We keep meeting the same request in public tenders. University labs and state research institutes want a robot hand for grasping research that they can put on an arm one day and on a bench the next. Let's build one: a three-finger gripper with twelve driven joints, on its own bench stand. It has to centre round parts up to 100 mm across with three tips, set two fingers side by side against the third, and pinch with two tips alone. It should lift 2.5 kg in a fingertip pinch and hang 15 kg in a wrapped grip for short moments. People will also put 15 kg down on the palm and knock it sideways with 100 N. Each joint needs 0.4 N m continuous, 2 N m for short moments and 450 degrees a second unloaded.

It bolts to an ISO 9409-1-50-4-M6 arm flange, and the stand to M6 holes on a 100 mm square. Without the stand, keep it under 1.25 kg, because the arms carry 5 kg. It must be no longer than 280 mm from flange to tips, and with the fingers straight ahead it must pass a 150 mm chamber port. Supply is 24 V, 240 W at most, switched by the customer's safety relay. The tenders ask for Modbus over both RS-485 and Ethernet (RJ45). It works in clean, dry rooms.

Expect 150 a year. Bids above 20,000 euros get thrown out, so it has to cost us under 7,000 to build. We're a precision machining and gear-cutting shop: there's no money for big moulds or casting dies, and two fitters assemble everything by hand.

# The design

**Twelve joints that pass a 150 mm port**

Three fingers with four joints each: a swivel about an upright axis, a sideways lean, then an inner and an outer curl. The swivel gives the three grasps. With the fingers 120° apart the tips centre a round part. Turning two fingers 60° toward each other sets them parallel, against the third. Turning the same two 30° apart brings them face to face. Each swivel therefore gets 120° of travel, shifted by 10° on those two fingers.

The first choice is where the motors go. In the base, with tendons, the fingers would be slim. But 2 N m on a pulley of 8 mm radius is 250 N in the cord, and the cords for both curls would have to cross the swivel and lean axes, so each joint would pull on the others. I put a motor in every joint.

The port limits the radii. The swivels stand at 26.5 mm and the inner curls 24.5 mm further out, at 51 mm. With the fingers straight ahead, the module backs reach 61 mm and the whole passes a circle of about 124 mm. The links are 44 mm from curl to curl and 63.4 mm from there to the tip.

The swivel modules can't point inward, because their 30.7 mm tails would meet at the centre. Pointing outward they would leave the 70 mm base. They lie askew, like a pinwheel.

**2 N m from a 14 mm motor**

The cost limit decides the drive. A strain-wave gear at even 300 euros would take 3,600 of our 7,000 for twelve joints. We cut gears, so I use plain spur gears and one module design for all twelve joints, 1,800 a year.

The motor is a bought brushless one, 14 × 7 mm, wound for 24 V with 11.8 mN m/A. At the drivers' limit of 0.95 A it gives 11.2 mN m. With 72 % efficiency I need 2 / (0.0112 × 0.72) = 248:1. Four stages, 7:30, 8:30, 8:33 and 9:34, make 250:1 and 2.0 N m. Stacking motor and stages on the joint axis fails on width: 7 mm of motor, 8.1 mm of gear faces and 5.5 mm of bearings make 20.6 mm before any wall or circuit board. Folded into a tail behind the axis, everything fits in 21 mm, before the wider gears and the brakes that it still needs. The gears are case-hardened 16MnCr5. The first three wheels sit bonded on hexagons, so the hexagon carries the torque and not the bond.

At 2 N m the last mesh presses with 2 / 0.0068 / cos 25° = 325 N. The rear bearing (MR106, 220 N static) takes 208 N of it. In a pinch with the tips drawn in, 2 N m at the inner curl gives 23.5 N sideways at the pad, 85 mm above it. Held only by the module's own two bearings, 8.9 mm apart, the swivel's front bearing would see about 410 N against its 290 N rating. So every joint is a fork with an idler bearing on the far side. On the swivel that stretches the span to 16.1 mm and brings the load down to about 240 N.

Squeezing at full torque could still put an estimated 530 to 650 N on the swivel bearings, about twice what ball bearings of this size are rated for, and there's no room for larger ones. So the front and idler bearings of each swivel are plain ones of the same size, bronze on a hardened steel ring 8 mm across. The front ring has a 1 mm collar that holds the finger against a pull; the steel spacer under the bracket holds it against a push. With 2 mm of width left beside the collar, the bronze sees 650 / (8 × 2) = 41 MPa, against about 120 that such bronze takes at rest. Apart from these bearings the twelve modules are alike.

The output shaft ends in a 5 mm hexagon, drawn by a centre screw into a socket 0.03 mm tighter. An absolute encoder reads a magnet in the other end of the shaft. The lean and inner curl need loose ears so that the module can be put into its fork. Two 2 mm dowels, 7.6 mm apart, carry each ear's torque.

**Metal, and the palm**

At 150 a year, without casting dies, the structure is milled or turned aluminium: 7075 for module cases, swivel and cross brackets, cheeks, ears, posts and the lid, 6061 for nearly all the rest. Pockets get corners that a small cutter can reach. The fingertips are silicone, pressed over a milled core in a small mould.

The palm has to stand in the middle of three turning fingers, so it sits on three slim 4 mm posts. A 100 N knock gives each post 33 N of shear over a free length of 40.5 mm, and up to 520 N along it. At the tapped lower end, which also has two key flats, that is 33 × 20 / 4.7 + 520 / 8.0 = about 205 MPa with the ends clamped, against a yield of about 500 for 7075.

An adapter plate stays on the arm or on the stand. The gripper drops over it and is held by four radial M3 screws that can be reached from outside. A key lets it seat one way round only.

**Getting current past the joints**

Separate leads to each motor would mean dozens of cores across a swivel. Instead each module has its own driver board, and one four-core trunk per finger carries 24 V, ground and an RS-485 pair, with a tap at each module. Four motors at full torque draw 4 × 0.75 = 3 A stalled and cold, and up to 4 × 0.95 = 3.8 A hot or moving, within the 4 A of the plug contacts; the brakes' current must fit into the rest. The trunk coils under the finger carrier, is clamped under each module's back cover, and snakes across the barrels for slack. The base holds two round boards: power with a fuse for each finger, and control with the RJ45 jack. A round plug brings in 24 V and the host's RS-485.

**Building and opening it**

Modules are built first, then fingers from the outer link down. The swivel modules go on the carrier in their brackets, and the three trunks are plugged in while it hangs above the shell. Palm, posts and lid close the base as one group. Each finger then slides in sideways under the palm and stands in its bracket on two screws. To change one, the fitter opens the box and back covers, unplugs the taps, draws the trunk back out of the finger and undoes those two screws. Fingertips come off with two screws.

**Where it stands against the brief**

- Grasps: met. With the curls at 60° and 40° a round part of 110 mm fits between the three pads. The other two grasps need 60° and 30° of swivel, out of 70° and 50°.
- Arm flange and bench holes: met, with four M6 screws on a 50 mm circle round a 31.5 mm pilot, and 6.6 mm holes on a 100 mm square.
- Mass: met as drawn, about 1.1 kg; about 1.6 kg with the stand. The brakes and wider gears, with the wider cases and forks round them, may add 1,250 − 1,122 = 128 g, or 11 g a module; to be weighed.
- Length: met, 247 mm as drawn, with 33 to spare for the wider modules. Port: met by the gripper itself, 124 mm as drawn, with 26 to spare; the cables' plugs stand out sideways from the base and are to be tested.
- 0.4 N m continuous: 0.19 A and 0.7 W in the winding, and a released brake will warm the same case; to be tested for heat.
- 2 N m: missed. The motor gives 2.0 by calculation, with no margin if the gears lose more than 28 %; to be tested. At 110 °C the winding's 27 ohm pass only 24 / 27 = 0.89 A, or 1.9 N m, so it has to be chosen again. But I estimate 2,320 MPa of tooth contact stress in the last two stages, and near 2,900 where one tooth carries alone, against about 2,400 allowed, so the teeth take only 2 × (2,400 / 2,900)² = 1.37 N m. Peaks must stay short, and the last two stages need faces (2,900 / 2,400)² = 1.46 times as wide, which adds about 2.6 mm to the module's width. The cases, forks and brackets, and the fingers' room under the palm, have to be worked out again for that width. Faces that wide only just reach the limit, so the wider gears must still be tested at 2 N m. A swivel that turns under a full squeeze also loses about 2 × 650 × 0.1 × 0.004 = 0.52 N m in its two plain bearings, at a friction coefficient of 0.1, which leaves it about 1.5 even with wider gears. That stays open: it needs needle bearings and room for them, or the buyer must be asked whether less will do.
- 450°/s: 19,400 / 250 = 77 rpm, or 465°/s before friction; to be tested.
- 2.5 kg pinch: missed as a continuous hold. With a friction coefficient of 0.8 each of three tips presses with 10.2 N. At 85 mm that is 0.87 N m on the inner curl, and on a thin part held tips down the weight can add 8.2 N × 45 mm = 0.37. The peak torque covers this, and so does the 1.37 N m that the teeth take, but continuously it holds only about 0.8 kg. Two tips alone press with 15.3 N each and need up to 1.30 + 0.58 = 1.88 N m: missed until the gears are wider, and about 0.5 kg continuously. A thermistor cuts the current back at 110 °C; the holding time is to be tested. Longer holds need the brakes named below, and a test that the silicone keeps its pressure once they shut.
- 15 kg wrapped: to be tested. A finger that carries 50 N runs out of torque once the load bears more than 2 / 50 = 40 mm sideways of a curl axis, and the teeth as drawn allow only 1.37 / 50 = 27 mm. Where parts of each size bear has to be worked out first. The swivels' plain bearings take the squeeze by calculation; the lean's ball bearings are still to be calculated.
- 15 kg on the palm: met by calculation in the middle, 50 N a post, or 6 MPa, and at most 50 × 28.5 / 9.7 = 147 MPa in the lid, which is 7075 too. At the tip of a lobe, 36 mm out, it pulls with about 1 kN on one post's M2 screws; to be tested, once rated studs replace the upper set screws, which aren't made for pull.
- 100 N on the palm: the posts take it as long as their M2 screws keep the ends clamped; the preload for that has to be worked out, then tested.
- 240 W: kept as drawn with all joints stalled and cold, 12 × 18 = 216 W and a few more for the electronics. All twelve hot, or moving at full current, could draw 274 W, and released brakes come on top, so the control software must share the current out and keep the whole gripper at 235 W or less; to be tested.
- Modbus: both connections are there; the protocol is to be tested.
- Clean, dry rooms: met; the joints have no seals and would not suit wet or dusty ones.
- 7,000 euros: not costed. Parts, machining and the two fitters' hours for 150 a year have to be added up before release. The single module design, our own spur gears and the absence of large tools serve it.

Two more weak spots. A stop that keeps hold of the load is missed: there is no brake, so the grip relaxes when the relay opens. Every module must get a spring-applied one that holds 2 / 250 = 8 mN m at the motor, so that no load drops, but slips above that, so that a trapped hand can be pulled free. It will cost room, mass and part of the 7,000 euros, and that one fits at the motor is still to be shown. The dowelled ears leave about 0.15° of play that the encoders don't see, and the 0.02 mm of play in the swivels' plain bearings lets the tip of a straight finger lean about 0.2 mm either way.

The model below still has the narrower gears and no brakes. I won't release it until both are changed.

design.py (build123d, millimetres) builds the pieces and their assembly, and ends with product, the parts list, where each made piece names the folder of its shop programs. Its other words: bodies: what moves as one, the first standing still; joins: how the copies of a body hold; joints: a tree, each at 0 in the pose drawn; couples: gears, screws, belts and cables; cables: drawn only; order: each copy with the way it comes from, and how far; show: about six seconds of the product at work; yearly: how many are made in a year; spec: the ratings, loads, sizes and flows of such a product; drives: what moves each axis; tools: tool points with their payload. Part 1 of 3:

FILE: design.py
"""Three-finger gripper with twelve geared joint modules, on its bench stand."""

from functools import cache
from math import acos, atan2, cos, degrees, hypot, pi, radians, sin, tan

from build123d import *


def polar(radius, angle, about=(0, 0)):
    return about[0] + radius * cos(radians(angle)), about[1] + radius * sin(radians(angle))


def ring(radius, count, start=0):
    return [polar(radius, start + 360 * k / count) for k in range(count)]


# ---------------------------------------------------------------- Screws and holes
PITCH = {1.6: 0.35, 2: 0.4, 2.5: 0.45, 3: 0.5, 5: 0.8, 10: 0.75}
CLEAR = {1.6: 1.8, 2: 2.2, 2.5: 2.9, 3: 3.4, 5: 5.5, 6: 6.6}
SINK = {2: 3.9, 2.5: 5.7, 3: 5.9, 5: 11.3}  # countersinks
MICRO_HEAD_D, MICRO_HEAD_H, MICRO_BORE = 2.5, 0.6, 2.7  # M1.6 precision screws
LEAD_IN, REAM_STOCK, REAM_ROOM = 0.3, 0.2, 0.6
POINT = tan(radians(20))  # height of a 140 degree drill point per radius

# ---------------------------------------------------------------- Axes
FINGERS = (225, 345, 105)
ROOT_R, SWIVEL_Z, LEAN_Z = 26.5, 129.3, 172
KNUCKLE_OUT, KNUCKLE_UP, MIDDLE_LENGTH = 24.5, 24.5, 44
INNER_CURL, OUTER_CURL = 66, 58
SWIVEL_RANGES = ((-60, 60), (-50, 70), (-70, 50))
LEAN_RANGE, INNER_RANGE, OUTER_RANGE = (-100, 100), (-10, 145), (-13, 116)
OUTER_STOP = -17  # where the heels of the cheeks meet the distal link
SWIVEL_SKEW = 148  # the swivel modules lie in the base like a pinwheel

# ---------------------------------------------------------------- Joint module: Z the axis, X toward the tail, Y toward the back
BARREL_R, BARREL_Z, SIDE_Z = 8, 8.2, 10.5
BELLY_Y, BELLY_X, WAIST, TAIL_X, CASE_CORNER, CASE_CHAMFER = -11, 12.6, (9.6, -9.2), 26, 1.9, 0.6
SHOULDER = ((8, BARREL_R), (7, 0), (13, BELLY_Y))  # where the full width begins, clear of the ears
GEAR_SPLIT, REAR_SPLIT = 4.7, -5.5
LUG = (3.4, -8.1)
CASE_SCREWS = (LUG, (TAIL_X - CASE_CORNER, BARREL_R - CASE_CORNER), (TAIL_X - CASE_CORNER, BELLY_Y + CASE_CORNER))
CASE_SCREW_SEAT, CASE_SCREW_THREAD, CASE_BOSS_R = -6.7, 3.3, 2.1
DOWELS, DOWEL_D, DOWEL_Z = ((24.3, 3.4), (12.1, -8.7)), 2, 7  # both go through the middle case into both covers
DOWEL_ROOM, DOWEL_BOSS_R, SMALL_LEAD = 0.1, 1.8, 0.15
TENON_END, TENON_W, TENON_Z, TENON_CORNER = 30.7, 11, 4.3, 2.2
TENON_HOLES = ((28.6, -2.8), (28.6, 2.8))
LINK_BORE, SLOT_PLAY = 4, 0.05
SLOT = (-TENON_Z, TENON_Z + 2 * SLOT_PLAY)  # the screws' heads bear on the tenon and clamp it to the far jaw
BEARING_BORE, BEARING_LIP = 6, 0.5
LARGE_D, LARGE_W = 12, 3
PLAIN_D, PLAIN_PLAY = 8, 0.02  # the swivels' plain bearings, as large as the ball bearings; their idler floats on its ring
THRUST_D, THRUST_T, THRUST_PLAY = 10, 1, 0.03  # collar of the front one; less play than the shaft has over the rear bearing
SMALL_D, SMALL_W = 10, 2.5  # MR106, 220 N static: rear bearings (210 N at stall) and the other idlers
FRONT_BEARING_Z, REAR_BEARING_Z, IDLER_SHOULDER = 4.75, -3.9, -8.35  # the idler floats in its ear
BEARING_PRESS = 0.008  # N7 seats in the case, m5 boss on the rear cover
LOW_FLOOR, HIGH_FLOOR, LOW_ROOF, HIGH_ROOF, GEAR_ROOM = -1.4, 2.3, 6.15, 7.5, 0.15
MOTOR_D, MOTOR_LENGTH, MOTOR_FACE, GLUE_PLAY = 14, 7, 1.8, 0.05
MOTOR_PILOT, MOTOR_PILOT_H, MOTOR_SHAFT, CLOSE_PLAY = 6, 2.7, 0.8, 0.02  # the pilot centres the motor
MOTOR_PEG, MOTOR_PEG_D, MOTOR_PEG_H = (0, -5.3), 1.2, 1.5  # clocks the motor's pins to the driver board
REAR_WALL, REAR_SKIN, ROOM_CORNER = 0.9, 0.8, 1.1
DRIVER_T, DRIVER_PLAY, DRIVER_SCREWS, DRIVER_THREAD = 0.8, 0.2, ((6.7, 5.1), (9, -6.3)), 3.8
SOCKET_X, SOCKET_MOUTH_Y, SOCKET_Z = 15.8, 5.4, -7.2  # the driver's side-entry socket
LEAD_D, LEAD_Z, LEAD_SQUEEZE = 0.9, -6.5, 0.1
LEAD_HOLE_D = 6.2  # takes a split snap bush, which the small plugs pass
LEAD_NOTCH_X, LEAD_NOTCH_Z = (11.8, 19.8), -9.3  # with the back cover off, the plug is pushed straight in here
BACK_X, BACK_Z, BACK_T, BACK_CORNER, COVER_CHAMFER = (10.5, 24.5), 9.5, 2, 1.5, 0.4
BACK_CHANNEL_W, BACK_CHANNEL_DEPTH, BACK_CHANNEL_CORNER, BACK_CLAMP = 4.6, 1.4, 2.1, 1.2  # a rib at each end clamps the lead
BACK_SCREWS_X, COVER_THREAD = (14, 21), 3.2
COVER_DRILLING = 5  # the second screw's tap drill runs out in the motor's seat

# Gear train, from the motor to the output: 30/7 x 30/8 x 33/8 x 34/9 = 250, 72 % efficient
MODULES, PINION_TEETH, WHEEL_TEETH, PRESSURE_ANGLE = (0.3, 0.3, 0.3, 0.4), (7, 8, 8, 9), (30, 30, 33, 34), 25
SHIFTS = (0.4, 0.4, 0.4, 0.35)  # plus on the pinion, minus on the wheel
TIP_CUT = 0.15  # modules, off the pinions' tips so that they keep a land
STAGE_ANGLES = (-74, -1, 61, -19)  # from each wheel to its pinion
PINION_BACKLASH, WHEEL_BACKLASH = 0.06, (0.14, 0.14, 0.06, 0.06)  # modules, off each tooth; the fast meshes run freer
PINION_Z = ((5, 7.4), (4.75, 6.2), (2.35, 4.8), (-1.35, 2.5))
WHEEL_Z = ((6.2, 7.4), (4.8, 6), (2.5, 4.6), (-1.25, 2.35))
HUB_D, HUB_AF, HUB_TOP = (1.85, 1.85, 2.8), (1.65, 1.65, 2.5), (7.45, 6.1, 4.65)  # hexagons that drive the wheels
NECK_D, BUSH_PRESS, JOURNAL_PLAY, END_PLAY, BUSH_ROOM = 2.4, 0.02, 0.03, 0.05, 2.1
FAST_BUSH, SLOW_CASE_BUSH, SLOW_COVER_BUSH = (1.5, 3, 1.2), (2.5, 3.5, 2.2), (2, 3.5, 1.5)  # bore, outside, length
CASE_BUSHES, COVER_BUSHES = (FAST_BUSH, FAST_BUSH, SLOW_CASE_BUSH), (FAST_BUSH, FAST_BUSH, SLOW_COVER_BUSH)
BUSH_FLOORS, BUSH_ROOFS = (GEAR_SPLIT, HIGH_FLOOR, LOW_FLOOR), (HIGH_ROOF, HIGH_ROOF, LOW_ROOF)
AXLES = [(0, 0)]  # motor, the three compound gears, output
for stage in (3, 2, 1, 0):
    AXLES.insert(0, polar(MODULES[stage] * (PINION_TEETH[stage] + WHEEL_TEETH[stage]) / 2, STAGE_ANGLES[stage], AXLES[0]))
MOTOR_AT, ARBORS = AXLES[0], AXLES[1:4]
PEG_AT = (MOTOR_AT[0] + MOTOR_PEG[0], MOTOR_AT[1] + MOTOR_PEG[1])
PINION_TIP = [m * (z / 2 + 1 + x - TIP_CUT) for m, z, x in zip(MODULES, PINION_TEETH, SHIFTS)]
WHEEL_TIP = [m * (z / 2 + 1 - x) for m, z, x in zip(MODULES, WHEEL_TEETH, SHIFTS)]
MOTOR_PINS = [(k - 4, -2) for k in range(9)]  # three phases, five Hall leads and the winding's thermistor, from the motor's axis
MOTOR_PIN_HOLE = 0.5

# Output shaft and the ears that it drives
COLLAR_D, COLLAR_ROOT, SHAFT_END, SHAFT_THREAD = 6.6, 0.3, 10.5, 5.6
HEX_AF, HEX_PRESS, HEX_START = 5, 0.03, 8.3
MAGNET_D, MAGNET_T, MAGNET_Z, MAGNET_SINK = 3, 2, -4.1, 0.6
MAGNET_RELIEF_D, MAGNET_RELIEF = 4.4, 1  # below its seat the magnet stands clear of the steel, which would short its field
SHAFT_TAIL = MAGNET_Z + MAGNET_T - MAGNET_SINK - MAGNET_RELIEF
SPACER_BORE, SPACER_D, SPACER_STEP, RING_SHOULDER_D = 6.1, 10.5, 0.15, 7
HORN_SEAT, HORN_BORE, IDLER_RELIEF = 10.7, 7.5, 0.15
EAR_IN, EAR_OUT, EAR_R, SWIVEL_EAR_R = 8.5, 11.7, 6, 7
EAR_LENGTH, EAR_CORNER, EAR_FOOT_X, EAR_THREAD = 15.8, 1.6, 13.4, 5.6
EAR_SCREW, EAR_DOWELS = (EAR_FOOT_X, 0), [(EAR_FOOT_X, y) for y in (-3.8, 3.8)]  # the screw holds the ear down, the dowels carry the torque
EAR_DOWEL_L, EAR_DOWEL_SINK, EAR_DOWEL_HOLE = 6, 3.5, 2.01  # pressed in the bracket, a slip fit in the ear
EAR_DOWEL_DEPTH = EAR_DOWEL_L - EAR_DOWEL_SINK + DOWEL_ROOM
CHEEK_START, CHEEK_SCREW_SEAT, CHEEK_THREAD = 19.5, 8.4, 4.4
HEEL_H, HEEL_Z = 4.8, SIDE_Z - CASE_CHAMFER
LAP_ROOM = 0.2  # the cheeks bear on the tenon only

# ---------------------------------------------------------------- Swivel bracket: Z the swivel axis, X outward
SEAT_R, SEAT_BOTTOM, SEAT_BLEND = 10.5, 10.8, 4.2
SEAT_TOP = LEAN_Z - TAIL_X - SWIVEL_Z
SLOT_FLOOR = LEAN_Z - TENON_END - SWIVEL_Z - 0.1
SEAT_SCREW_Z = LEAN_Z - TENON_HOLES[0][0] - SWIVEL_Z
BOX_IN, BOX_OUT, BOX_W, BOX_TOP, BOX_BEVEL, BOX_COVER_T = 11.3, 17.8, 17, 19.5, 2.2, 1.2
DUCT_W, DUCT_Z, DUCT_FLOOR, DUCT_CORNER = 10, (-1.5, 17.5), 13.5, 2.1
DUCT_INLET_Z, DUCT_OUTLET_Z, DUCT_OUTLET_W = 2, 14.4, 3.2
DUCT_INLET_Y = -1  # toward the lead, with the bush's flange facing the barrel: the lead passes the module's lug at full swivel
BOX_SCREWS, BOX_THREAD = [(y, z) for z in (-5.5, 17.5) for y in (-6.6, 6.6)], 4

# ---------------------------------------------------------------- Cross bracket: X the lean axis, outward; Z up
BRIDGE_W, BRIDGE_BOTTOM = 16, 11.3
DECK_END, DECK_Z, DECK_CHAMFER, GUSSET_Z, GUSSET_END, GUSSET_R = 32, (7, 13.5), 1, 2.5, 20, 12
BRIDGE_HOLE, BRIDGE_BORE, BRIDGE_CHANNEL_W = (3.5, -2.5), 7.6, 4.6  # bush and lead lie sunk in the bridge, clear of the palm
DECK_FALL = (DECK_END - DECK_CHAMFER - KNUCKLE_OUT) * tan(radians(-INNER_RANGE[0]))  # room for the lead under the wide-open finger

# ---------------------------------------------------------------- Fingertip: X along the finger from the top of the band
BAND_END, TIP_Y, TIP_W, TIP_CORNER = 31.5, (-9.5, 8), 19.5, 3
TIP_POCKET_W, SPIGOT, SPIGOT_CORNER, SPIGOT_PLAY = 14.2, (6, 11, 13), 2.5, 0.1
CORE_SCREWS, CORE_THREAD = ((3.2, -2.8), (3.2, 2.8)), 4.8
CORE_FRONT, CORE_BACK, CORE_STEP_Y = 9.5, 13.5, 4.5
TONGUE_W, TONGUE_STEPS, TONGUE_HOLES, TONGUE_HOLE_D = 12, ((19, -6), (27.5, -0.5)), ((15, -1), (23, 2)), 2.5
TIP_ROWS = (  # x, pad side, back, width, corner radius
    (13.5, -9.5, 8, 19.5, 3), (16, -9.5, 8, 19.5, 3), (18.5, -9.1, 8, 19.4, 3), (21, -7.9, 8, 19.1, 3), (23.5, -6.3, 7.9, 18.6, 3),
    (26, -4.6, 7.8, 18, 3), (28, -3.3, 7.6, 17.2, 3), (29.8, -2, 7.2, 16, 3), (31.1, -0.7, 6.5, 14.2, 2.8), (31.9, 0.8, 5.3, 11.6, 2.1))

# ---------------------------------------------------------------- Stand and base
PLATE_D, PLATE_T, PLATE_CHAMFER, PLATE_HOLE_R = 160, 5, 0.5, 70.7
COLUMN_D, COLUMN_THREADS = 45, (13, 9)
FOOT_SPIGOT_D, FOOT_SPIGOT_H, FOOT_SCREW_R, HEAD_SCREW_R = 16, 1.5, 15, 10
BASE_D, BASE_Z, NOTCH_Z, TOWER_Z, BASE_TOP = 70, 57, 117, SWIVEL_Z + SIDE_Z, 142
ISO_PCD, ISO_PILOT_D, ISO_PILOT_H, ISO_DOWEL, ISO_BORE, ISO_SINK = 50, 31.5, 3, 6, 10.5, 4.2  # ISO 9409-1-50-4-M6 with DIN 7984 screws
REGISTER_D, BAY_D, LIP_D, LIP_Z, CARRIER_Z, REGISTER_PLAY = 62, 58, 46, (63.5, 66), 98, 0.06
ADAPTER_SCREW_ANGLE, ADAPTER_SCREW_Z, CARRIER_SCREW_ANGLE, CARRIER_SCREW_Z = 256, 60.6, 270, 101.5
WALL_SCREW_R, WALL_THREAD = 34.8, 7
DOWEL_ANGLE = ADAPTER_SCREW_ANGLE + 15
KEY_AT, KEY_D, KEY_L, KEY_SINK, KEY_HOLE = polar(26.5, ADAPTER_SCREW_ANGLE - 90), 3, 6, 3.8, 3.1  # the gripper seats one way round only
NOTCH_R, NOTCH_HALF = 11.2, 9.2
PILLAR_ANGLE, PILLAR_W, PILLAR_IN, PILLAR_SCREW_R, PILLAR_THREAD, TOWER_SCREW_Z = 59, 11, 26.1, 28.5, 6.6, 128
LID_CHAMFER = 0.8
LID_BAY = (14, 14.5)  # the lid is cut back behind the palm posts
CARRIER_ROOM_D, CARRIER_FLOOR, PAD_X, ANCHOR_END, ANCHOR_THREAD = 48, 4, 15, 31.5, 6.2
CARRIER_HOLE_D = 16
PLUG_ANGLE, PLUG_Z, PLUG_THREAD, RECESS_R, RECESS_W, RECESS_Z = 295, 80.5, 10, 31.5, 18, (71, 91.5)
GUIDE_Z, GUIDE_HEAD, GUIDE_STEM, GUIDE_PLAY = 88.8, (16.4, 4, 1.8), (13, 3, 2.3), 0.1
GROOVE_Y, GROOVE_W, GROOVE_R, GROOVE_Z = -1.8, 3.5, 33, 103
JACK_ANGLE, JACK_FRONT, JACK, JACK_PLAY = 330, 35.5, (21.6, 16, 13.5), 0.45  # RJ45
JACK_PEG_X = JACK_FRONT - 10.9
JACK_PEGS = [(JACK_PEG_X, y) for y in (-5.715, 5.715)]
JACK_TABS = [(JACK_PEG_X - 3.05, y) for y in (-7.745, 7.745)]
JACK_PINS = [(JACK_PEG_X - 6.35 - 2.54 * (k % 2), 1.27 * (k - 3.5)) for k in (0, 1, 2, 3, 4, 5, 7)]
FLANGE_T, FLANGE_SCREW_R, FLANGE_SCREW_ANGLE, FLANGE_BOSS_D, FLANGE_BOSS_H = 2.5, 26, 30, 5.4, 4
BOARD_D, BOARD_T, CONTROL_Z, STANDOFF_H, BOARD_SLIDE = 56.6, 1.6, 71.5, 18, 8
POWER_Z = CONTROL_Z + BOARD_T + STANDOFF_H
STANDOFFS = (polar(23, -72), polar(23, 72), (-16.5, 0))  # from the jack's direction
BOARD_HOLE = 2.7
INLET_ANGLE, LINK_ANGLE, BRANCH_ANGLES = PLUG_ANGLE - JACK_ANGLE, 100, (240, 30, 140)  # sockets of the power board
INLET_PEG_R, INLET_PEG_D = 8.42, 3  # Micro-Fit 3.0 header
RISER_R, RISER_NOTCH, SOCKET_R, BRANCH_R, LINK_R = 21, (7, 2), 13, 18.5, 19  # leads rise past the power board in notches
BRANCH_H = 8  # the fingers' sockets are plugged from above
JACK_Z = CONTROL_Z + BOARD_T

# ---------------------------------------------------------------- Palm
PALM_TOP, PALM_T, PALM_CHAMFER = 192.5, 2.5, 0.8
LOBE_END, LOBE_HALF, VALLEY, CUSP_R, PALM_RADII = 36, 7, (18.5, 10.3), 24.3, (6, 8, 4)
PALM_BOSS_D, PALM_BOSS_H, PALM_SOCKET = 17, 5, 1.5
STUD_L, STUD_DEPTH, PALM_THREAD, POST_FLATS = 8, 3.4, 4.1, (3.2, 1.2)  # a key on its flats screws each post home on a stud in the palm
POST_D, POST_R, POST_ANGLE, POST_PLAY, POST_THREAD = 4, 3.4, 285, 0.04, 5.6
FOOT_LOBE_R, FOOT_T, FOOT_SOCKET = 3.6, 2.5, 1.5
POST_ANGLES = [POST_ANGLE + 120 * k for k in range(3)]
POSTS = [polar(POST_R, angle) for angle in POST_ANGLES]
POST_Z = BASE_TOP + FOOT_T - FOOT_SOCKET
POST_LENGTH = PALM_TOP - PALM_T - PALM_BOSS_H + PALM_SOCKET - POST_Z


# ================================================================ Features
UP, DOWN = (0, 0, 1), (0, 0, -1)


def level(z):
    return Plane.XY.offset(z)


def on(points, z):
    return [(x, y, z) for x, y in points]


def radial(angle):
    return (*polar(1, angle), 0)


def turned(outline):
    """A solid of revolution about Z from (radius, z) corners."""
    return Solid.revolve(Face(Wire.make_polygon([(r, 0, z) for r, z in outline])), 360, Axis.Z)


def hole(mouths, out, steps):
    """Cuts a round hole at each mouth. out points away from the metal; steps are (diameter, depth) corners."""
    tool = turned([(0, -steps[0][1]), *((d / 2, -depth) for d, depth in steps), (0, -steps[-1][1])] if steps[-1][0] else
                  [(0, -steps[0][1]), *((d / 2, -depth) for d, depth in steps)])
    add([Plane(mouth, z_dir=out).location * tool for mouth in mouths], mode=Mode.SUBTRACT)


def drilled(mouths, out, d, depth, lead=0):
    hole(mouths, out, ([(d + 2 * lead, 0), (d, lead)] if lead else [(d, 0)]) + [(d, depth)])


def reamed(mouths, out, d, depth, lead):
    """The drilling goes on beyond the reamer and leaves a small shoulder."""
    hole(mouths, out, [(d + 2 * lead, 0), (d, lead), (d, depth), (d - REAM_STOCK, depth), (d - REAM_STOCK, depth + REAM_ROOM)])


def tap_drill(size, depth):
    """Diameter and full depth of the drilling under a blind thread."""
    return round(size - PITCH[size], 2), depth + 1.6 * PITCH[size]


def tapped(mouths, out, size, depth):
    core, deep = tap_drill(size, depth)
    hole(mouths, out, [(size, 0), (size, depth), (core, depth), (core, deep), (0, deep + POINT * core / 2)])


def counterbored(mouths, out, size, bore, sink, depth):
    hole(mouths, out, [(bore, 0), (bore, sink), (CLEAR[size], sink), (CLEAR[size], depth)])


def countersunk(mouths, out, size, depth):
    hole(mouths, out, [(SINK[size], 0), (CLEAR[size], (SINK[size] - CLEAR[size]) / 2), (CLEAR[size], depth)])


def lip_of(d):
    return round(d - 2 * BEARING_LIP)


def bearing_seat(mouth, out, d, depth, relief):
    """The outer ring stops on a shoulder; the relief clears the inner ring."""
    lip = lip_of(d)
    hole([mouth], out, [(d + 2 * LEAD_IN, 0), (d, LEAD_IN), (d, depth), (lip, depth), (lip, depth + relief)])


def idler_seat(mouth, out):
    bearing_seat(mouth, out, SMALL_D, SMALL_W, IDLER_RELIEF)


def horn_socket(x, top):
    """Hexagon for the output shaft and the recess for its centre screw."""
    extrude(level(EAR_IN) * hexagon(HEX_AF).moved(Pos(x, 0)), top - EAR_IN, mode=Mode.SUBTRACT)
    drilled([(x, 0, top)], UP, HORN_BORE, top - HORN_SEAT)
    hole([(x, 0, EAR_IN)], DOWN, [(HEX_AF + 2 * LEAD_IN, 0), (HEX_AF, LEAD_IN)])


def ear_seat(ear):
    """In a bracket: the thread and the two dowel holes under an ear's foot."""
    tapped([ear.from_local_coords((*EAR_SCREW, EAR_IN))], ear.z_dir, 2, EAR_THREAD)
    reamed([ear.from_local_coords(p) for p in on(EAR_DOWELS, EAR_IN)], ear.z_dir, DOWEL_D, EAR_DOWEL_SINK, SMALL_LEAD)


def ear_foot(ear):
    """In an ear: the hole for its screw, and two whose shoulders keep the dowels in."""
    countersunk([ear.from_local_coords((*EAR_SCREW, EAR_OUT))], ear.z_dir, 2, EAR_OUT - EAR_IN)
    mouths = [ear.from_local_coords(p) for p in on(EAR_DOWELS, EAR_IN)]
    drilled(mouths, -ear.z_dir, DOWEL_D - REAM_STOCK, EAR_OUT - EAR_IN)
    drilled(mouths, -ear.z_dir, EAR_DOWEL_HOLE, EAR_DOWEL_DEPTH, SMALL_LEAD)


def slab(outline, z0, z1, mode=Mode.ADD):
    extrude(level(z0) * outline, z1 - z0, dir=UP, mode=mode)


def block(x, y, z, mode=Mode.ADD):
    with Locations((sum(x) / 2, sum(y) / 2, sum(z) / 2)):
        Box(abs(x[1] - x[0]), abs(y[1] - y[0]), abs(z[1] - z[0]), mode=mode)


def break_rim(part, axis, end, size):
    chamfer(part.faces().filter_by(axis).sort_by(axis)[end].outer_wire().edges(), size)


# ================================================================ Sketches
def hexagon(across_flats):
    with BuildSketch() as sketch:
        RegularPolygon(across_flats / 2, 6, major_radius=False)
    return sketch.sketch


def discs(*circles):
    with BuildSketch() as sketch:
        for centre, radius in circles:
            with Locations(centre):
                Circle(radius)
    return sketch.sketch


def panel(x, y, corner=0):
    with BuildSketch() as sketch:
        with Locations((sum(x) / 2, sum(y) / 2)):
            Rectangle(x[1] - x[0], y[1] - y[0])
        if corner:
            fillet(sketch.vertices(), corner)
    return sketch.sketch


def span(width, middle=0):
    return middle - width / 2, middle + width / 2


def corners_near(sketch, points, reach=0.01):
    return [v for v in sketch.vertices() if any(hypot(v.X - x, v.Y - y) < reach for x, y in points)]


def gear_outline(module, teeth, shift, backlash, cut=0):
    """Involute teeth, the first on +X."""
    pressure = radians(PRESSURE_ANGLE)
    base, root, tip = module * teeth / 2 * cos(pressure), module * (teeth / 2 - 1.25 + shift), module * (teeth / 2 + 1 + shift - cut)
    start = max(base, root)

    def half_angle(radius):
        roll = acos(min(base / radius, 1))
        return degrees((pi / 2 + 2 * shift * tan(pressure) - backlash) / teeth + tan(pressure) - pressure - tan(roll) + roll)

    edges = []
    for k in range(teeth):
        middle, step = 360 * k / teeth, 360 / teeth
        rise, fall = ([polar(r, middle + side * half_angle(r)) for r in (start, (start + tip) / 2, tip)] for side in (-1, 1))
        foot, heel, toe = (polar(root, middle + a) for a in (-half_angle(start), half_angle(start), step - half_angle(start)))
        edges += [Edge.make_three_point_arc(*rise), Edge.make_three_point_arc(rise[2], polar(tip, middle), fall[2]),
                  Edge.make_three_point_arc(*fall[::-1]), Edge.make_three_point_arc(heel, polar(root, middle + step / 2), toe)]
        if start > root:
            edges += [Edge.make_line(foot, rise[0]), Edge.make_line(fall[0], heel)]
    return Face(Wire(edges))


def pinion_outline(stage):
    return gear_outline(MODULES[stage], PINION_TEETH[stage], SHIFTS[stage], PINION_BACKLASH, TIP_CUT)


def wheel_outline(stage):
    return gear_outline(MODULES[stage], WHEEL_TEETH[stage], -SHIFTS[stage], WHEEL_BACKLASH[stage])


@cache
def case_outline():
    """Barrel, straight back, square tail, and a belly that swells clear of the bracket."""
    run, rise = WAIST[0] - LUG[0], WAIST[1] - LUG[1]
    lug_end = polar(CASE_CORNER, degrees(atan2(rise, run) - acos(CASE_CORNER / hypot(run, rise))), LUG)
    slope = degrees(acos((BARREL_R - CASE_CORNER) / hypot(*LUG))) + degrees(acos(LUG[0] / hypot(*LUG)))
    with BuildSketch() as sketch:
        with BuildLine():
            ThreePointArc((0, BARREL_R), (-BARREL_R, 0), polar(BARREL_R, -slope))
            Line(polar(BARREL_R, -slope), polar(CASE_CORNER, -slope, LUG))
            RadiusArc(polar(CASE_CORNER, -slope, LUG), lug_end, -CASE_CORNER)
            Polyline(lug_end, WAIST, (BELLY_X, BELLY_Y), (TAIL_X, BELLY_Y), (TAIL_X, BARREL_R), (0, BARREL_R))
        make_face()
        fillet(corners_near(sketch, [(TAIL_X, BELLY_Y), (TAIL_X, BARREL_R)]), CASE_CORNER)
        fillet(corners_near(sketch, [WAIST, (BELLY_X, BELLY_Y)]), 2.5)
    return sketch.sketch


@cache
def flank_outline(inset=0):
    """The part of the case that has the full width."""
    with BuildSketch() as sketch:
        Polygon(*SHOULDER, (TAIL_X, BELLY_Y), (TAIL_X, BARREL_R), align=None)
        fillet(corners_near(sketch, SHOULDER[1:2]), 8)
        fillet(corners_near(sketch, [SHOULDER[0], SHOULDER[2]]), 3)
        fillet(corners_near(sketch, [(TAIL_X, BELLY_Y), (TAIL_X, BARREL_R)]), CASE_CORNER)
        if inset:
            offset(amount=-inset)
    return sketch.sketch


def room_outline(outline, play=0):
    """An inner outline that goes round the bosses of the case screws and dowels, with corners that a cutter can reach."""
    with BuildSketch() as sketch:
        add(outline)
        for centres, radius in ((CASE_SCREWS, CASE_BOSS_R), (DOWELS, DOWEL_BOSS_R)):
            with Locations(*centres):
                Circle(radius + play, mode=Mode.SUBTRACT)
        offset(amount=-ROOM_CORNER - play)
        offset(amount=ROOM_CORNER + play)
    return sketch.sketch


def inner_outline(inset):
    with BuildSketch() as sketch:
        add(case_outline())
        offset(amount=-inset)
    return sketch.sketch


def ear_outline(head=EAR_R):
    with BuildSketch() as sketch:
        add(panel((0, EAR_LENGTH), span(2 * EAR_R)))
        fillet(sketch.vertices().group_by(Axis.X)[-1], EAR_CORNER)
        Circle(head)
        if head > EAR_R:
            fillet([v for v in sketch.vertices() if 0 < v.X < EAR_R], SEAT_BLEND)
    return sketch.sketch


def heel_outline():
    """Its face lies on the distal link's shoulder when the outer curl is at its stop."""
    (top_x, top_y), (apex, _) = SHOULDER[:2]
    with BuildSketch() as sketch:
        Polygon((0, 0), polar(EAR_R, -degrees(acos(EAR_R / apex))), (apex, 0), (apex + (top_x - apex) * HEEL_H / top_y, HEEL_H),
                polar(EAR_R, 90 + OUTER_STOP), align=None)
    return Pos(MIDDLE_LENGTH, 0) * Rot(0, 0, -OUTER_STOP) * sketch.sketch


def tenon_outline(start):
    with BuildSketch() as sketch:
        add(panel((start, TENON_END), span(TENON_W)))
        fillet(sketch.vertices().group_by(Axis.X)[-1], TENON_CORNER)
    return sketch.sketch


def notch_outline(finger):
    """All that a root box sweeps."""
    low, high = SWIVEL_RANGES[finger]
    axis = polar(ROOT_R, FINGERS[finger])
    near = [polar(NOTCH_HALF, FINGERS[finger] + a, axis) for a in (low - 90, high + 90)]
    far = [polar(24, FINGERS[finger] + a, p) for a, p in zip((low, high), near)]
    with BuildSketch() as sketch:
        Polygon(near[0], far[0], polar(60, FINGERS[finger]), far[1], near[1], align=None)
        with Locations(axis):
            Circle(NOTCH_R)
    return sketch.sketch


def across(x):
    """A plane square to the finger, its sketch axes along Y and Z."""
    return Plane.YZ.offset(x)


def tip_section():
    return panel(TIP_Y, span(TIP_W), TIP_CORNER)


# ================================================================ Joint module
@cache
def make_gear_cover():
    with BuildPart() as cover:
        slab(case_outline(), GEAR_SPLIT, BARREL_Z)
        slab(flank_outline(), BARREL_Z, SIDE_Z)
        break_rim(cover, Axis.Z, -1, CASE_CHAMFER)
        slab(discs((ARBORS[1], WHEEL_TIP[1] + GEAR_ROOM), (ARBORS[2], BUSH_ROOM)), GEAR_SPLIT, LOW_ROOF, Mode.SUBTRACT)
        slab(discs((ARBORS[0], WHEEL_TIP[0] + GEAR_ROOM), (MOTOR_AT, PINION_TIP[0] + 3 * GEAR_ROOM), (ARBORS[1], BUSH_ROOM)), GEAR_SPLIT, HIGH_ROOF, Mode.SUBTRACT)
        bearing_seat((0, 0, GEAR_SPLIT), DOWN, LARGE_D - BEARING_PRESS, FRONT_BEARING_Z + LARGE_W - GEAR_SPLIT, 1)
        for arbor, roof, (_, d, length) in zip(ARBORS, BUSH_ROOFS, COVER_BUSHES):
            drilled([(*arbor, roof)], DOWN, d, length, SMALL_LEAD)
        reamed(on(DOWELS, GEAR_SPLIT), DOWN, DOWEL_D, DOWEL_Z + DOWEL_ROOM - GEAR_SPLIT, SMALL_LEAD)
        drilled([(*LUG, GEAR_SPLIT)], DOWN, 1.6, BARREL_Z - GEAR_SPLIT)
        tapped(on(CASE_SCREWS[1:], GEAR_SPLIT), DOWN, 1.6, CASE_SCREW_THREAD)
    return cover.part


@cache
def make_middle_case():
    with BuildPart() as case:
        slab(case_outline(), REAR_SPLIT, GEAR_SPLIT)
        slab(tenon_outline(TAIL_X), -TENON_Z, TENON_Z)
        slab(discs(((0, 0), WHEEL_TIP[3] + GEAR_ROOM), (ARBORS[2], PINION_TIP[3] + GEAR_ROOM)), LOW_FLOOR, GEAR_SPLIT, Mode.SUBTRACT)
        slab(discs((ARBORS[2], WHEEL_TIP[2] + GEAR_ROOM), (ARBORS[1], BUSH_ROOM)), HIGH_FLOOR, GEAR_SPLIT, Mode.SUBTRACT)
        bearing_seat((0, 0, LOW_FLOOR), UP, SMALL_D - BEARING_PRESS, SMALL_W, REAR_BEARING_Z - REAR_SPLIT)
        drilled([(*MOTOR_AT, REAR_SPLIT)], DOWN, MOTOR_D + GLUE_PLAY, MOTOR_FACE - REAR_SPLIT, LEAD_IN)
        drilled([(*MOTOR_AT, GEAR_SPLIT)], UP, MOTOR_PILOT, GEAR_SPLIT - MOTOR_FACE)
        drilled([(*PEG_AT, GEAR_SPLIT)], UP, MOTOR_PEG_D, GEAR_SPLIT - MOTOR_FACE)
        reamed([(*arbor, floor) for arbor, floor in zip(ARBORS[:2], BUSH_FLOORS)], UP, FAST_BUSH[1], FAST_BUSH[2] + END_PLAY, SMALL_LEAD)
        drilled([(*ARBORS[2], LOW_FLOOR)], UP, *SLOW_CASE_BUSH[1:], SMALL_LEAD)
        drilled(on(DOWELS, GEAR_SPLIT), UP, DOWEL_D, GEAR_SPLIT - REAR_SPLIT, SMALL_LEAD)
        drilled(on(CASE_SCREWS, GEAR_SPLIT), UP, CLEAR[1.6], GEAR_SPLIT - REAR_SPLIT)
        drilled(on(TENON_HOLES, TENON_Z), UP, CLEAR[2], 2 * TENON_Z)
        tapped(on(DRIVER_SCREWS, REAR_SPLIT), DOWN, 1.6, DRIVER_THREAD)
        tapped([(x, BARREL_R, 0) for x in BACK_SCREWS_X], (0, 1, 0), 1.6, COVER_THREAD)
        drilled([(BACK_SCREWS_X[1], BARREL_R, 0)], (0, 1, 0), tap_drill(1.6, COVER_THREAD)[0], COVER_DRILLING)
    return case.part


@cache
def make_rear_cover():
    boss, shoulder, end = (BEARING_BORE + BEARING_PRESS) / 2, RING_SHOULDER_D / 2, IDLER_SHOULDER - SMALL_W
    with BuildPart() as cover:
        slab(case_outline(), -BARREL_Z, REAR_SPLIT)
        slab(flank_outline(), -SIDE_Z, -BARREL_Z)
        break_rim(cover, Axis.Z, 0, CASE_CHAMFER)
        add(turned([(0, -BARREL_Z), (shoulder, -BARREL_Z), (shoulder, IDLER_SHOULDER), (boss, IDLER_SHOULDER),
                    (boss, end + LEAD_IN), (boss - LEAD_IN, end), (0, end)]))
        slab(room_outline(inner_outline(REAR_WALL)), REAR_SKIN - BARREL_Z, REAR_SPLIT, Mode.SUBTRACT)
        slab(room_outline(flank_outline(REAR_WALL)), REAR_SKIN - SIDE_Z, REAR_SKIN - BARREL_Z, Mode.SUBTRACT)
        block(LEAD_NOTCH_X, (BARREL_R - 2 * REAR_WALL, BARREL_R + 1), (LEAD_NOTCH_Z, REAR_SPLIT), Mode.SUBTRACT)
        reamed(on(DOWELS, REAR_SPLIT), UP, DOWEL_D, DOWEL_Z + DOWEL_ROOM + REAR_SPLIT, SMALL_LEAD)
        counterbored(on(CASE_SCREWS, -SIDE_Z), DOWN, 1.6, MICRO_BORE, SIDE_Z + CASE_SCREW_SEAT, SIDE_Z + REAR_SPLIT)
    return cover.part


@cache
def make_back_cover():
    """Lies on z = 0; its Y runs toward the module's rear cover."""
    channel = span(BACK_CHANNEL_W, -LEAD_Z)
    with BuildPart() as cover:
        slab(panel(BACK_X, (-BACK_Z, BACK_Z), BACK_CORNER), 0, BACK_T)
        break_rim(cover, Axis.Z, -1, COVER_CHAMFER)
        block(BACK_X, channel, (0, LEAD_D - LEAD_SQUEEZE), Mode.SUBTRACT)
        slab(panel((BACK_X[0] + BACK_CLAMP, BACK_X[1] - BACK_CLAMP), channel, BACK_CHANNEL_CORNER), 0, BACK_CHANNEL_DEPTH, Mode.SUBTRACT)
        counterbored([(x, 0, BACK_T) for x in BACK_SCREWS_X], UP, 1.6, MICRO_BORE, MICRO_HEAD_H, BACK_T)
    return cover.part


def arbor_outline(stage):
    """Two journals, and the hub for the wheel of the stage before; the slowest arbor has a neck above it. In the module's heights."""
    (low_bore, _, low_length), (high_bore, _, high_length) = CASE_BUSHES[stage - 1], COVER_BUSHES[stage - 1]
    lower, upper, hub, shoulder = (low_bore - JOURNAL_PLAY) / 2, (high_bore - JOURNAL_PLAY) / 2, HUB_D[stage - 1] / 2, HUB_TOP[stage - 1]
    low, roof = BUSH_FLOORS[stage - 1] - low_length + END_PLAY, BUSH_ROOFS[stage - 1] - END_PLAY
    neck = [(NECK_D / 2, shoulder), (NECK_D / 2, roof), (upper, roof)] if stage == 3 else [(upper, shoulder)]
    return [(0, low), (lower - SMALL_LEAD, low), (lower, low + SMALL_LEAD), (lower, PINION_Z[stage][0]), (hub, PINION_Z[stage][0]), (hub, shoulder),
            *neck, (upper, roof + high_length - SMALL_LEAD), (upper - SMALL_LEAD, roof + high_length), (0, roof + high_length)]


def pinion(stage):
    with BuildPart() as gear:
        add(turned(arbor_outline(stage)))
        slab(pinion_outline(stage), *PINION_Z[stage])
        slab(discs(((0, 0), HUB_D[stage - 1])) - hexagon(HUB_AF[stage - 1] - CLOSE_PLAY), PINION_Z[stage][1], HUB_TOP[stage - 1], Mode.SUBTRACT)
    return gear.part


def wheel(stage):
    width = WHEEL_Z[stage][1] - WHEEL_Z[stage][0]
    with BuildPart() as gear:
        slab(wheel_outline(stage), 0, width)
        slab(hexagon(HUB_AF[stage]), 0, width, Mode.SUBTRACT)
        hole([(0, 0, 0)], DOWN, [(HUB_AF[stage] + 0.2, 0), (HUB_AF[stage] - 0.2, 0.2)])
    return gear.part


@cache
def make_motor_pinion():
    width = PINION_Z[0][1] - PINION_Z[0][0]
    with BuildPart() as gear:
        slab(pinion_outline(0), 0, width)
        drilled([(0, 0, width)], UP, MOTOR_SHAFT, width)
    return gear.part


def make_fast_wheel():
    """Serves the first and the second stage."""
    return wheel(0)


def make_second_pinion():
    return pinion(1)


def make_third_pinion():
    return pinion(2)


def make_slow_wheel():
    return wheel(2)


def make_fourth_pinion():
    return pinion(3)


@cache
def make_output_shaft():
    journal, collar = BEARING_BORE / 2, COLLAR_D / 2
    with BuildPart() as shaft:
        add(turned([(0, SHAFT_TAIL), (journal - LEAD_IN, SHAFT_TAIL), (journal, SHAFT_TAIL + LEAD_IN), (journal, LOW_FLOOR + END_PLAY), (collar, LOW_FLOOR + END_PLAY),
                    (collar, FRONT_BEARING_Z), (journal, FRONT_BEARING_Z), (journal, SHAFT_END - 0.4), (journal - 0.4, SHAFT_END), (0, SHAFT_END)]))
        slab(wheel_outline(3), *WHEEL_Z[3])
        fillet(shaft.faces().filter_by(Axis.Z).filter_by_position(Axis.Z, *span(0.1, WHEEL_Z[3][1]))[0].inner_wires().edges(), COLLAR_ROOT)
        slab(discs(((0, 0), collar)) - hexagon(HEX_AF + HEX_PRESS), HEX_START, SHAFT_END, Mode.SUBTRACT)
        tapped([(0, 0, SHAFT_END)], UP, 2.5, SHAFT_THREAD)
        drilled([(0, 0, SHAFT_TAIL)], DOWN, MAGNET_RELIEF_D, MAGNET_RELIEF)
        drilled([(0, 0, SHAFT_TAIL)], DOWN, MAGNET_D + GLUE_PLAY, MAGNET_RELIEF + MAGNET_SINK)
    return shaft.part


SPACER_T = EAR_IN - FRONT_BEARING_Z - LARGE_W
SPACER_OUTLINE = [(SPACER_BORE / 2, 0), (RING_SHOULDER_D / 2, 0), (RING_SHOULDER_D / 2, SPACER_STEP), (SPACER_D / 2, SPACER_STEP),
                  (SPACER_D / 2, SPACER_T), (SPACER_BORE / 2, SPACER_T)]


@cache
def make_horn_spacer():
    """The horn screw clamps the ear through it to the front bearing's inner ring; its rim shields the bearing, and on the swivels it runs on the bronze."""
    with BuildPart() as spacer:
        add(turned(SPACER_OUTLINE))
    return spacer.part


@cache
def make_swivel_front_inner():
    """Its collar, on the gears' side, holds the finger against a pull."""
    bore, race = BEARING_BORE / 2, (PLAIN_D - PLAIN_PLAY) / 2
    with BuildPart() as part:
        add(turned([(bore, 0), (THRUST_D / 2, 0), (THRUST_D / 2, THRUST_T), (race, THRUST_T), (race, LARGE_W), (bore, LARGE_W)]))
    return part.part


@cache
def make_swivel_front_outer():
    """Recessed for the collar; its raised face meets the horn spacer and holds the finger against a push."""
    race, recess, floor, face = PLAIN_D / 2, THRUST_D / 2 + 0.1, THRUST_T + THRUST_PLAY, LARGE_W + SPACER_STEP - THRUST_PLAY
    with BuildPart() as part:
        add(turned([(recess, 0), (LARGE_D / 2, 0), (LARGE_D / 2, LARGE_W), (SPACER_D / 2, LARGE_W), (SPACER_D / 2, face),
                    (race, face), (race, floor), (recess, floor)]))
    return part.part


@cache
def make_swivel_bearing_inner():
    bore, race = BEARING_BORE / 2, (PLAIN_D - PLAIN_PLAY) / 2
    with BuildPart() as part:
        add(turned([(bore, 0), (race, 0), (race, LARGE_W), (bore, LARGE_W)]))
    return part.part


@cache
def make_swivel_bearing_outer():
    with BuildPart() as part:
        add(turned([(PLAIN_D / 2, 0), (LARGE_D / 2, 0), (LARGE_D / 2, LARGE_W), (PLAIN_D / 2, LARGE_W)]))
    return part.part


def driver_outline():
    return room_outline(inner_outline(REAR_WALL + DRIVER_PLAY), DRIVER_PLAY)


@cache
def make_driver_board():
    with BuildPart() as board:
        slab(driver_outline(), 0, DRIVER_T)
        drilled(on(DRIVER_SCREWS, DRIVER_T), UP, CLEAR[1.6], DRIVER_T)
        drilled([(MOTOR_AT[0] + x, MOTOR_AT[1] + y, DRIVER_T) for x, y in MOTOR_PINS], UP, MOTOR_PIN_HOLE, DRIVER_T)
    return board.part


# ================================================================ Finger brackets
# The ears on their brackets: Z along the joint's axis and out of the bracket, X from the axis to the foot
SWIVEL_EAR = Plane((0, 0, 0), x_dir=(1, 0, 0), z_dir=DOWN)
LEAN_EAR = Plane((0, 0, 0), x_dir=UP, z_dir=(-1, 0, 0))
CURL_EAR = Plane((KNUCKLE_OUT, 0, KNUCKLE_UP), x_dir=DOWN, z_dir=(0, 1, 0))


@cache
def make_horn_ear():
    with BuildPart() as ear:
        slab(ear_outline(), EAR_IN, EAR_OUT)
        break_rim(ear, Axis.Z, -1, COVER_CHAMFER)
        horn_socket(0, EAR_OUT)
        ear_foot(Plane.XY)
    return ear.part


@cache
def make_idler_ear():
    with BuildPart() as ear:
        slab(ear_outline(SWIVEL_EAR_R), -EAR_OUT, -EAR_IN)
        drilled([(0, 0, -EAR_IN)], UP, LARGE_D - BEARING_PRESS, EAR_OUT - EAR_IN, LEAD_IN)
        ear_foot(SWIVEL_EAR)
    return ear.part


def cheek_blank(side):
    """A strap that laps the module's flank, with a boss that bears on the tenon and a heel that stops the distal link."""
    with BuildPart() as cheek:
        slab(panel((CHEEK_START, MIDDLE_LENGTH + EAR_R), span(2 * EAR_R), EAR_R - 0.1), *sorted((side * EAR_IN, side * EAR_OUT)))
        break_rim(cheek, Axis.Z, -1 if side > 0 else 0, CASE_CHAMFER)
        block((0, TAIL_X), span(4 * EAR_R), (0, side * (SIDE_Z + LAP_ROOM)), Mode.SUBTRACT)
        slab(tenon_outline(TAIL_X), *sorted((side * TENON_Z, side * EAR_IN)))
        slab(heel_outline(), *sorted((side * EAR_IN, side * HEEL_Z)))
    return cheek.part


@cache
def make_horn_cheek():
    with BuildPart() as cheek:
        add(cheek_blank(1))
        horn_socket(MIDDLE_LENGTH, EAR_OUT)
        counterbored(on(TENON_HOLES, EAR_OUT), UP, 2, LINK_BORE, EAR_OUT - CHEEK_SCREW_SEAT, EAR_OUT - TENON_Z)
    return cheek.part


@cache
def make_idler_cheek():
    with BuildPart() as cheek:
        add(cheek_blank(-1))
        idler_seat((MIDDLE_LENGTH, 0, -EAR_IN), UP)
        tapped(on(TENON_HOLES, -TENON_Z), UP, 2, CHEEK_THREAD)
    return cheek.part


def box_outline():
    with BuildSketch() as sketch:
        add(panel((BOX_IN, BOX_OUT), span(BOX_W)))
        chamfer(sketch.vertices().group_by(Axis.X)[0], BOX_BEVEL)
    return sketch.sketch


@cache
def make_swivel_bracket():
    root = (BOX_IN + EAR_R - BOX_W / 2 + BOX_BEVEL, EAR_R)  # where the ear's flank meets the box's bevel
    with BuildSketch() as ear:
        Polygon((0, -EAR_R), (root[0], -EAR_R), (BOX_IN + BOX_BEVEL, -BOX_W / 2), (BOX_IN + BOX_BEVEL, BOX_W / 2), root, (0, EAR_R), align=None)
        fillet(corners_near(ear, [root, (root[0], -EAR_R)]), SEAT_BLEND)
        Circle(EAR_R)
    with BuildSketch() as seat:
        add(discs(((0, 0), SEAT_R)) + panel((0, BOX_OUT), span(BOX_W)))
        fillet([v for v in seat.vertices() if 0 < v.X < SEAT_R], SEAT_BLEND)
    with BuildPart() as bracket:
        slab(box_outline(), -EAR_OUT, BOX_TOP)
        slab(ear.sketch, EAR_IN, SEAT_BOTTOM)
        slab(seat.sketch, SEAT_BOTTOM, SEAT_TOP)
        block(SLOT, span(3 * SEAT_R), (SLOT_FLOOR, SEAT_TOP), Mode.SUBTRACT)
        horn_socket(0, SLOT_FLOOR)
        slab(ear_pocket(), -EAR_OUT, -EAR_IN, Mode.SUBTRACT)
        ear_seat(SWIVEL_EAR)
        extrude(across(DUCT_FLOOR) * panel(span(DUCT_W), DUCT_Z, DUCT_CORNER), BOX_OUT, mode=Mode.SUBTRACT)
        block((DUCT_FLOOR + 1.5, BOX_OUT), (-BOX_W, 0), span(DUCT_OUTLET_W, DUCT_OUTLET_Z), Mode.SUBTRACT)
        drilled([(DUCT_FLOOR, DUCT_INLET_Y, DUCT_INLET_Z)], (1, 0, 0), LEAD_HOLE_D, DUCT_FLOOR - BOX_IN)
        seats = [(DUCT_FLOOR, y, SEAT_SCREW_Z) for _, y in TENON_HOLES]
        drilled(seats, (1, 0, 0), 2, DUCT_FLOOR + SEAT_R)
        drilled(seats, (1, 0, 0), LINK_BORE, DUCT_FLOOR)
        tapped([(BOX_OUT, y, z) for y, z in BOX_SCREWS], (1, 0, 0), 1.6, BOX_THREAD)
    return bracket.part


def ear_pocket():
    with BuildSketch() as sketch:
        add(panel((EAR_IN, EAR_LENGTH + SLOT_PLAY), span(2 * (EAR_R + SLOT_PLAY)), EAR_CORNER))
    return sketch.sketch


@cache
def make_box_cover():
    """Lies on z = 0, its Y along the swivel axis."""
    with BuildPart() as cover:
        slab(panel(span(BOX_W), (-EAR_OUT, BOX_TOP)), 0, BOX_COVER_T)
        break_rim(cover, Axis.Z, -1, COVER_CHAMFER)
        counterbored(on(BOX_SCREWS, BOX_COVER_T), UP, 1.6, MICRO_BORE, MICRO_HEAD_H, BOX_COVER_T)
    return cover.part

@cache
def make_cross_bracket():
    with BuildSketch() as gusset:
        with BuildLine():
            Polyline((GUSSET_END, DECK_Z[0]), (EAR_OUT, DECK_Z[0]), (EAR_OUT, GUSSET_Z), (EAR_OUT + 1, GUSSET_Z))
            RadiusArc((EAR_OUT + 1, GUSSET_Z), (GUSSET_END, DECK_Z[0]), GUSSET_R)
        make_face()
    with BuildSketch() as ramp:
        Polygon((KNUCKLE_OUT, DECK_Z[1]), (DECK_END - DECK_CHAMFER, DECK_Z[1] - DECK_FALL), (DECK_END, DECK_Z[1] - DECK_FALL - DECK_CHAMFER),
                (DECK_END, DECK_Z[1]), align=None)
    with BuildPart() as bracket:
        block((-EAR_OUT, EAR_OUT), span(BRIDGE_W), (BRIDGE_BOTTOM, EAR_LENGTH))
        block((EAR_OUT, DECK_END), span(2 * EAR_OUT), DECK_Z)
        chamfer(bracket.edges().filter_by(Axis.Y).group_by(Axis.X)[-1], DECK_CHAMFER)
        extrude(Plane.XZ * gusset.sketch, EAR_OUT, both=True)
        extrude(Plane.XZ.offset(EAR_IN) * ramp.sketch, EAR_IN + EAR_OUT, dir=CURL_EAR.z_dir, mode=Mode.SUBTRACT)
        for ear, length in ((LEAN_EAR, BRIDGE_BOTTOM), (CURL_EAR, KNUCKLE_UP - DECK_Z[1])):
            extrude(ear.offset(-EAR_OUT) * (discs(((0, 0), EAR_R)) + panel((0, length), span(2 * EAR_R))), EAR_OUT - EAR_IN, dir=ear.z_dir)
            idler_seat(ear.from_local_coords((0, 0, -EAR_IN)), ear.z_dir)
            ear_seat(ear)
        extrude(CURL_EAR.offset(EAR_IN) * ear_pocket(), EAR_OUT, dir=CURL_EAR.z_dir, mode=Mode.SUBTRACT)
        block((-EAR_OUT, -EAR_IN), span(2 * (EAR_R + SLOT_PLAY)), (0, EAR_LENGTH), Mode.SUBTRACT)
        slab(discs((BRIDGE_HOLE, BRIDGE_BORE / 2)) + panel((BRIDGE_HOLE[0], EAR_OUT), span(BRIDGE_CHANNEL_W, BRIDGE_HOLE[1])), DECK_Z[1], EAR_LENGTH, Mode.SUBTRACT)
        drilled([(*BRIDGE_HOLE, DECK_Z[1])], UP, LEAD_HOLE_D, DECK_Z[1] - BRIDGE_BOTTOM)
    return bracket.part


# ================================================================ Fingertip
@cache
def make_tip_bracket():
    bottom = TAIL_X - BAND_END
    screws = [(x - BAND_END, y) for x, y in TENON_HOLES]
    with BuildPart() as bracket:
        extrude(across(bottom) * tip_section(), -bottom)
        extrude(across(0) * panel(span(SPIGOT[1]), span(SPIGOT[2]), SPIGOT_CORNER), SPIGOT[0])
        break_rim(bracket, Axis.X, -1, COVER_CHAMFER)
        extrude(across(bottom) * panel(span(TIP_POCKET_W), SLOT, 1.55), TENON_END - TAIL_X + 0.1, mode=Mode.SUBTRACT)
        drilled(on(screws, TIP_W / 2), UP, 2, TIP_W)
        drilled(on(screws, TIP_W / 2), UP, LINK_BORE, TIP_W / 2)
        tapped([(x, -SPIGOT[1] / 2, z) for x, z in CORE_SCREWS], (0, -1, 0), 2, CORE_THREAD)
    return bracket.part


@cache
def make_tip_core():
    with BuildSketch() as step:
        add(tip_section() - panel((TIP_Y[0], CORE_STEP_Y), span(2 * TIP_W)) + panel((TONGUE_STEPS[0][1], CORE_STEP_Y), span(TONGUE_W)))
        fillet(corners_near(step, [(CORE_STEP_Y, z) for z in span(TONGUE_W)]), 2.1)
    with BuildPart() as core:
        extrude(across(0) * tip_section(), CORE_FRONT)
        extrude(across(CORE_FRONT) * step.sketch, CORE_BACK - CORE_FRONT, dir=(1, 0, 0))
        for end, front in TONGUE_STEPS:
            block((CORE_FRONT, end), (front, CORE_STEP_Y), span(TONGUE_W))
        drilled(on(TONGUE_HOLES, TONGUE_W / 2), UP, TONGUE_HOLE_D, TONGUE_W)
        extrude(across(0) * panel(span(SPIGOT[1] + SPIGOT_PLAY), span(SPIGOT[2] + SPIGOT_PLAY), SPIGOT_CORNER), SPIGOT[0] + 0.2, mode=Mode.SUBTRACT)
        countersunk([(x, TIP_Y[0], z) for x, z in CORE_SCREWS], (0, -1, 0), 2, -TIP_Y[0])
    return core.part


@cache
def tip_skin():
    """The whole outside of the pale tip."""
    with BuildPart() as skin:
        loft([across(x) * panel((front, back), span(width), corner).face() for x, front, back, width, corner in TIP_ROWS])
        extrude(across(0) * tip_section(), CORE_BACK)
    return skin.part


@cache
def make_fingertip():
    with BuildPart() as tip:
        add(tip_skin())
        block((0, CORE_FRONT), span(2 * TIP_W), span(2 * TIP_W), Mode.SUBTRACT)
        add(make_tip_core(), mode=Mode.SUBTRACT)
    return tip.part


# ================================================================ Stand
@cache
def make_stand_plate():
    with BuildPart() as plate:
        slab(discs(((0, 0), PLATE_D / 2)), 0, PLATE_T)
        break_rim(plate, Axis.Z, -1, PLATE_CHAMFER)
        drilled(on(ring(PLATE_HOLE_R, 4), PLATE_T), UP, CLEAR[6], PLATE_T)
        drilled([(0, 0, PLATE_T)], UP, FOOT_SPIGOT_D, PLATE_T, LEAD_IN)
        countersunk(on(ring(FOOT_SCREW_R, 4), 0), DOWN, 5, PLATE_T)
    return plate.part


COLUMN_H = BASE_Z - PLATE_T
COLUMN_OUTLINE = [(0, -FOOT_SPIGOT_H), (FOOT_SPIGOT_D / 2 - 0.4, -FOOT_SPIGOT_H), ((FOOT_SPIGOT_D - REGISTER_PLAY) / 2, 0.4 - FOOT_SPIGOT_H),
                  ((FOOT_SPIGOT_D - REGISTER_PLAY) / 2, 0), (COLUMN_D / 2, 0), (COLUMN_D / 2, COLUMN_H), (0, COLUMN_H)]
COLUMN_RECESS = ISO_PILOT_H + 0.2


@cache
def make_column():
    with BuildPart() as column:
        add(turned(COLUMN_OUTLINE))
        drilled([(0, 0, COLUMN_H)], UP, ISO_PILOT_D, COLUMN_RECESS, LEAD_IN)
        tapped(on(ring(FOOT_SCREW_R, 4), 0), DOWN, 5, COLUMN_THREADS[0])
        tapped(on(ring(HEAD_SCREW_R, 4), COLUMN_H - COLUMN_RECESS), UP, 5, COLUMN_THREADS[1])
    return column.part


# ================================================================ Base
ADAPTER_T = LIP_Z[0] - BASE_Z
FIT_R = (REGISTER_D - REGISTER_PLAY) / 2
PILOT_R = (ISO_PILOT_D - REGISTER_PLAY) / 2
ADAPTER_OUTLINE = [(0, -ISO_PILOT_H), (PILOT_R - 0.5, -ISO_PILOT_H), (PILOT_R, 0.5 - ISO_PILOT_H), (PILOT_R, 0), (FIT_R, 0),
                   (FIT_R, ADAPTER_T - 0.5), (FIT_R - 0.5, ADAPTER_T), (0, ADAPTER_T)]
ADAPTER_SCREW_ANGLES = [ADAPTER_SCREW_ANGLE + a for a in (0, 120, 180, 300)]  # the last two face the first two
CARRIER_SCREW_ANGLES = [CARRIER_SCREW_ANGLE + 120 * k for k in range(3)]
PILLAR_ANGLES = [a + PILLAR_ANGLE for a in FINGERS]
LID_SCREWS = [polar(PILLAR_SCREW_R, a) for a in PILLAR_ANGLES]
FLANGE_SCREWS = ring(FLANGE_SCREW_R, 3, JACK_ANGLE + FLANGE_SCREW_ANGLE)
SWIVEL_PLANS = [Rot(0, 0, a) * Pos(ROOT_R, 0) * Rot(0, 0, SWIVEL_SKEW) for a in FINGERS]


def spot(frame, *point):
    """A point given in a frame, in the coordinates that the frame stands in."""
    return tuple((frame * Pos(*point)).position)


@cache
def make_arm_adapter():
    with BuildPart() as adapter:
        add(turned(ADAPTER_OUTLINE))
        counterbored(on(ring(ISO_PCD / 2, 4, DOWEL_ANGLE + 45), ADAPTER_T), UP, 6, ISO_BORE, ISO_SINK, ADAPTER_T)
        drilled([(*polar(ISO_PCD / 2, DOWEL_ANGLE), ADAPTER_T)], UP, ISO_DOWEL, ADAPTER_T)
        reamed([(*KEY_AT, ADAPTER_T)], UP, KEY_D, KEY_SINK, LEAD_IN)
        countersunk(on(ring(HEAD_SCREW_R, 4), ADAPTER_T), UP, 5, ADAPTER_T + ISO_PILOT_H)
        for angle in ADAPTER_SCREW_ANGLES:
            tapped([(*polar(FIT_R, angle), ADAPTER_SCREW_Z - BASE_Z)], radial(angle), 3, WALL_THREAD)
    return adapter.part


SHELL_BORE = [(REGISTER_D / 2 + 0.4, BASE_Z), (REGISTER_D / 2, BASE_Z + 0.4), (REGISTER_D / 2, LIP_Z[0]), (LIP_D / 2, LIP_Z[0]), (LIP_D / 2, LIP_Z[1]),
              (BAY_D / 2, LIP_Z[1]), (BAY_D / 2, CARRIER_Z), (REGISTER_D / 2, CARRIER_Z), (REGISTER_D / 2, TOWER_Z - 0.4), (REGISTER_D / 2 + 0.4, TOWER_Z)]
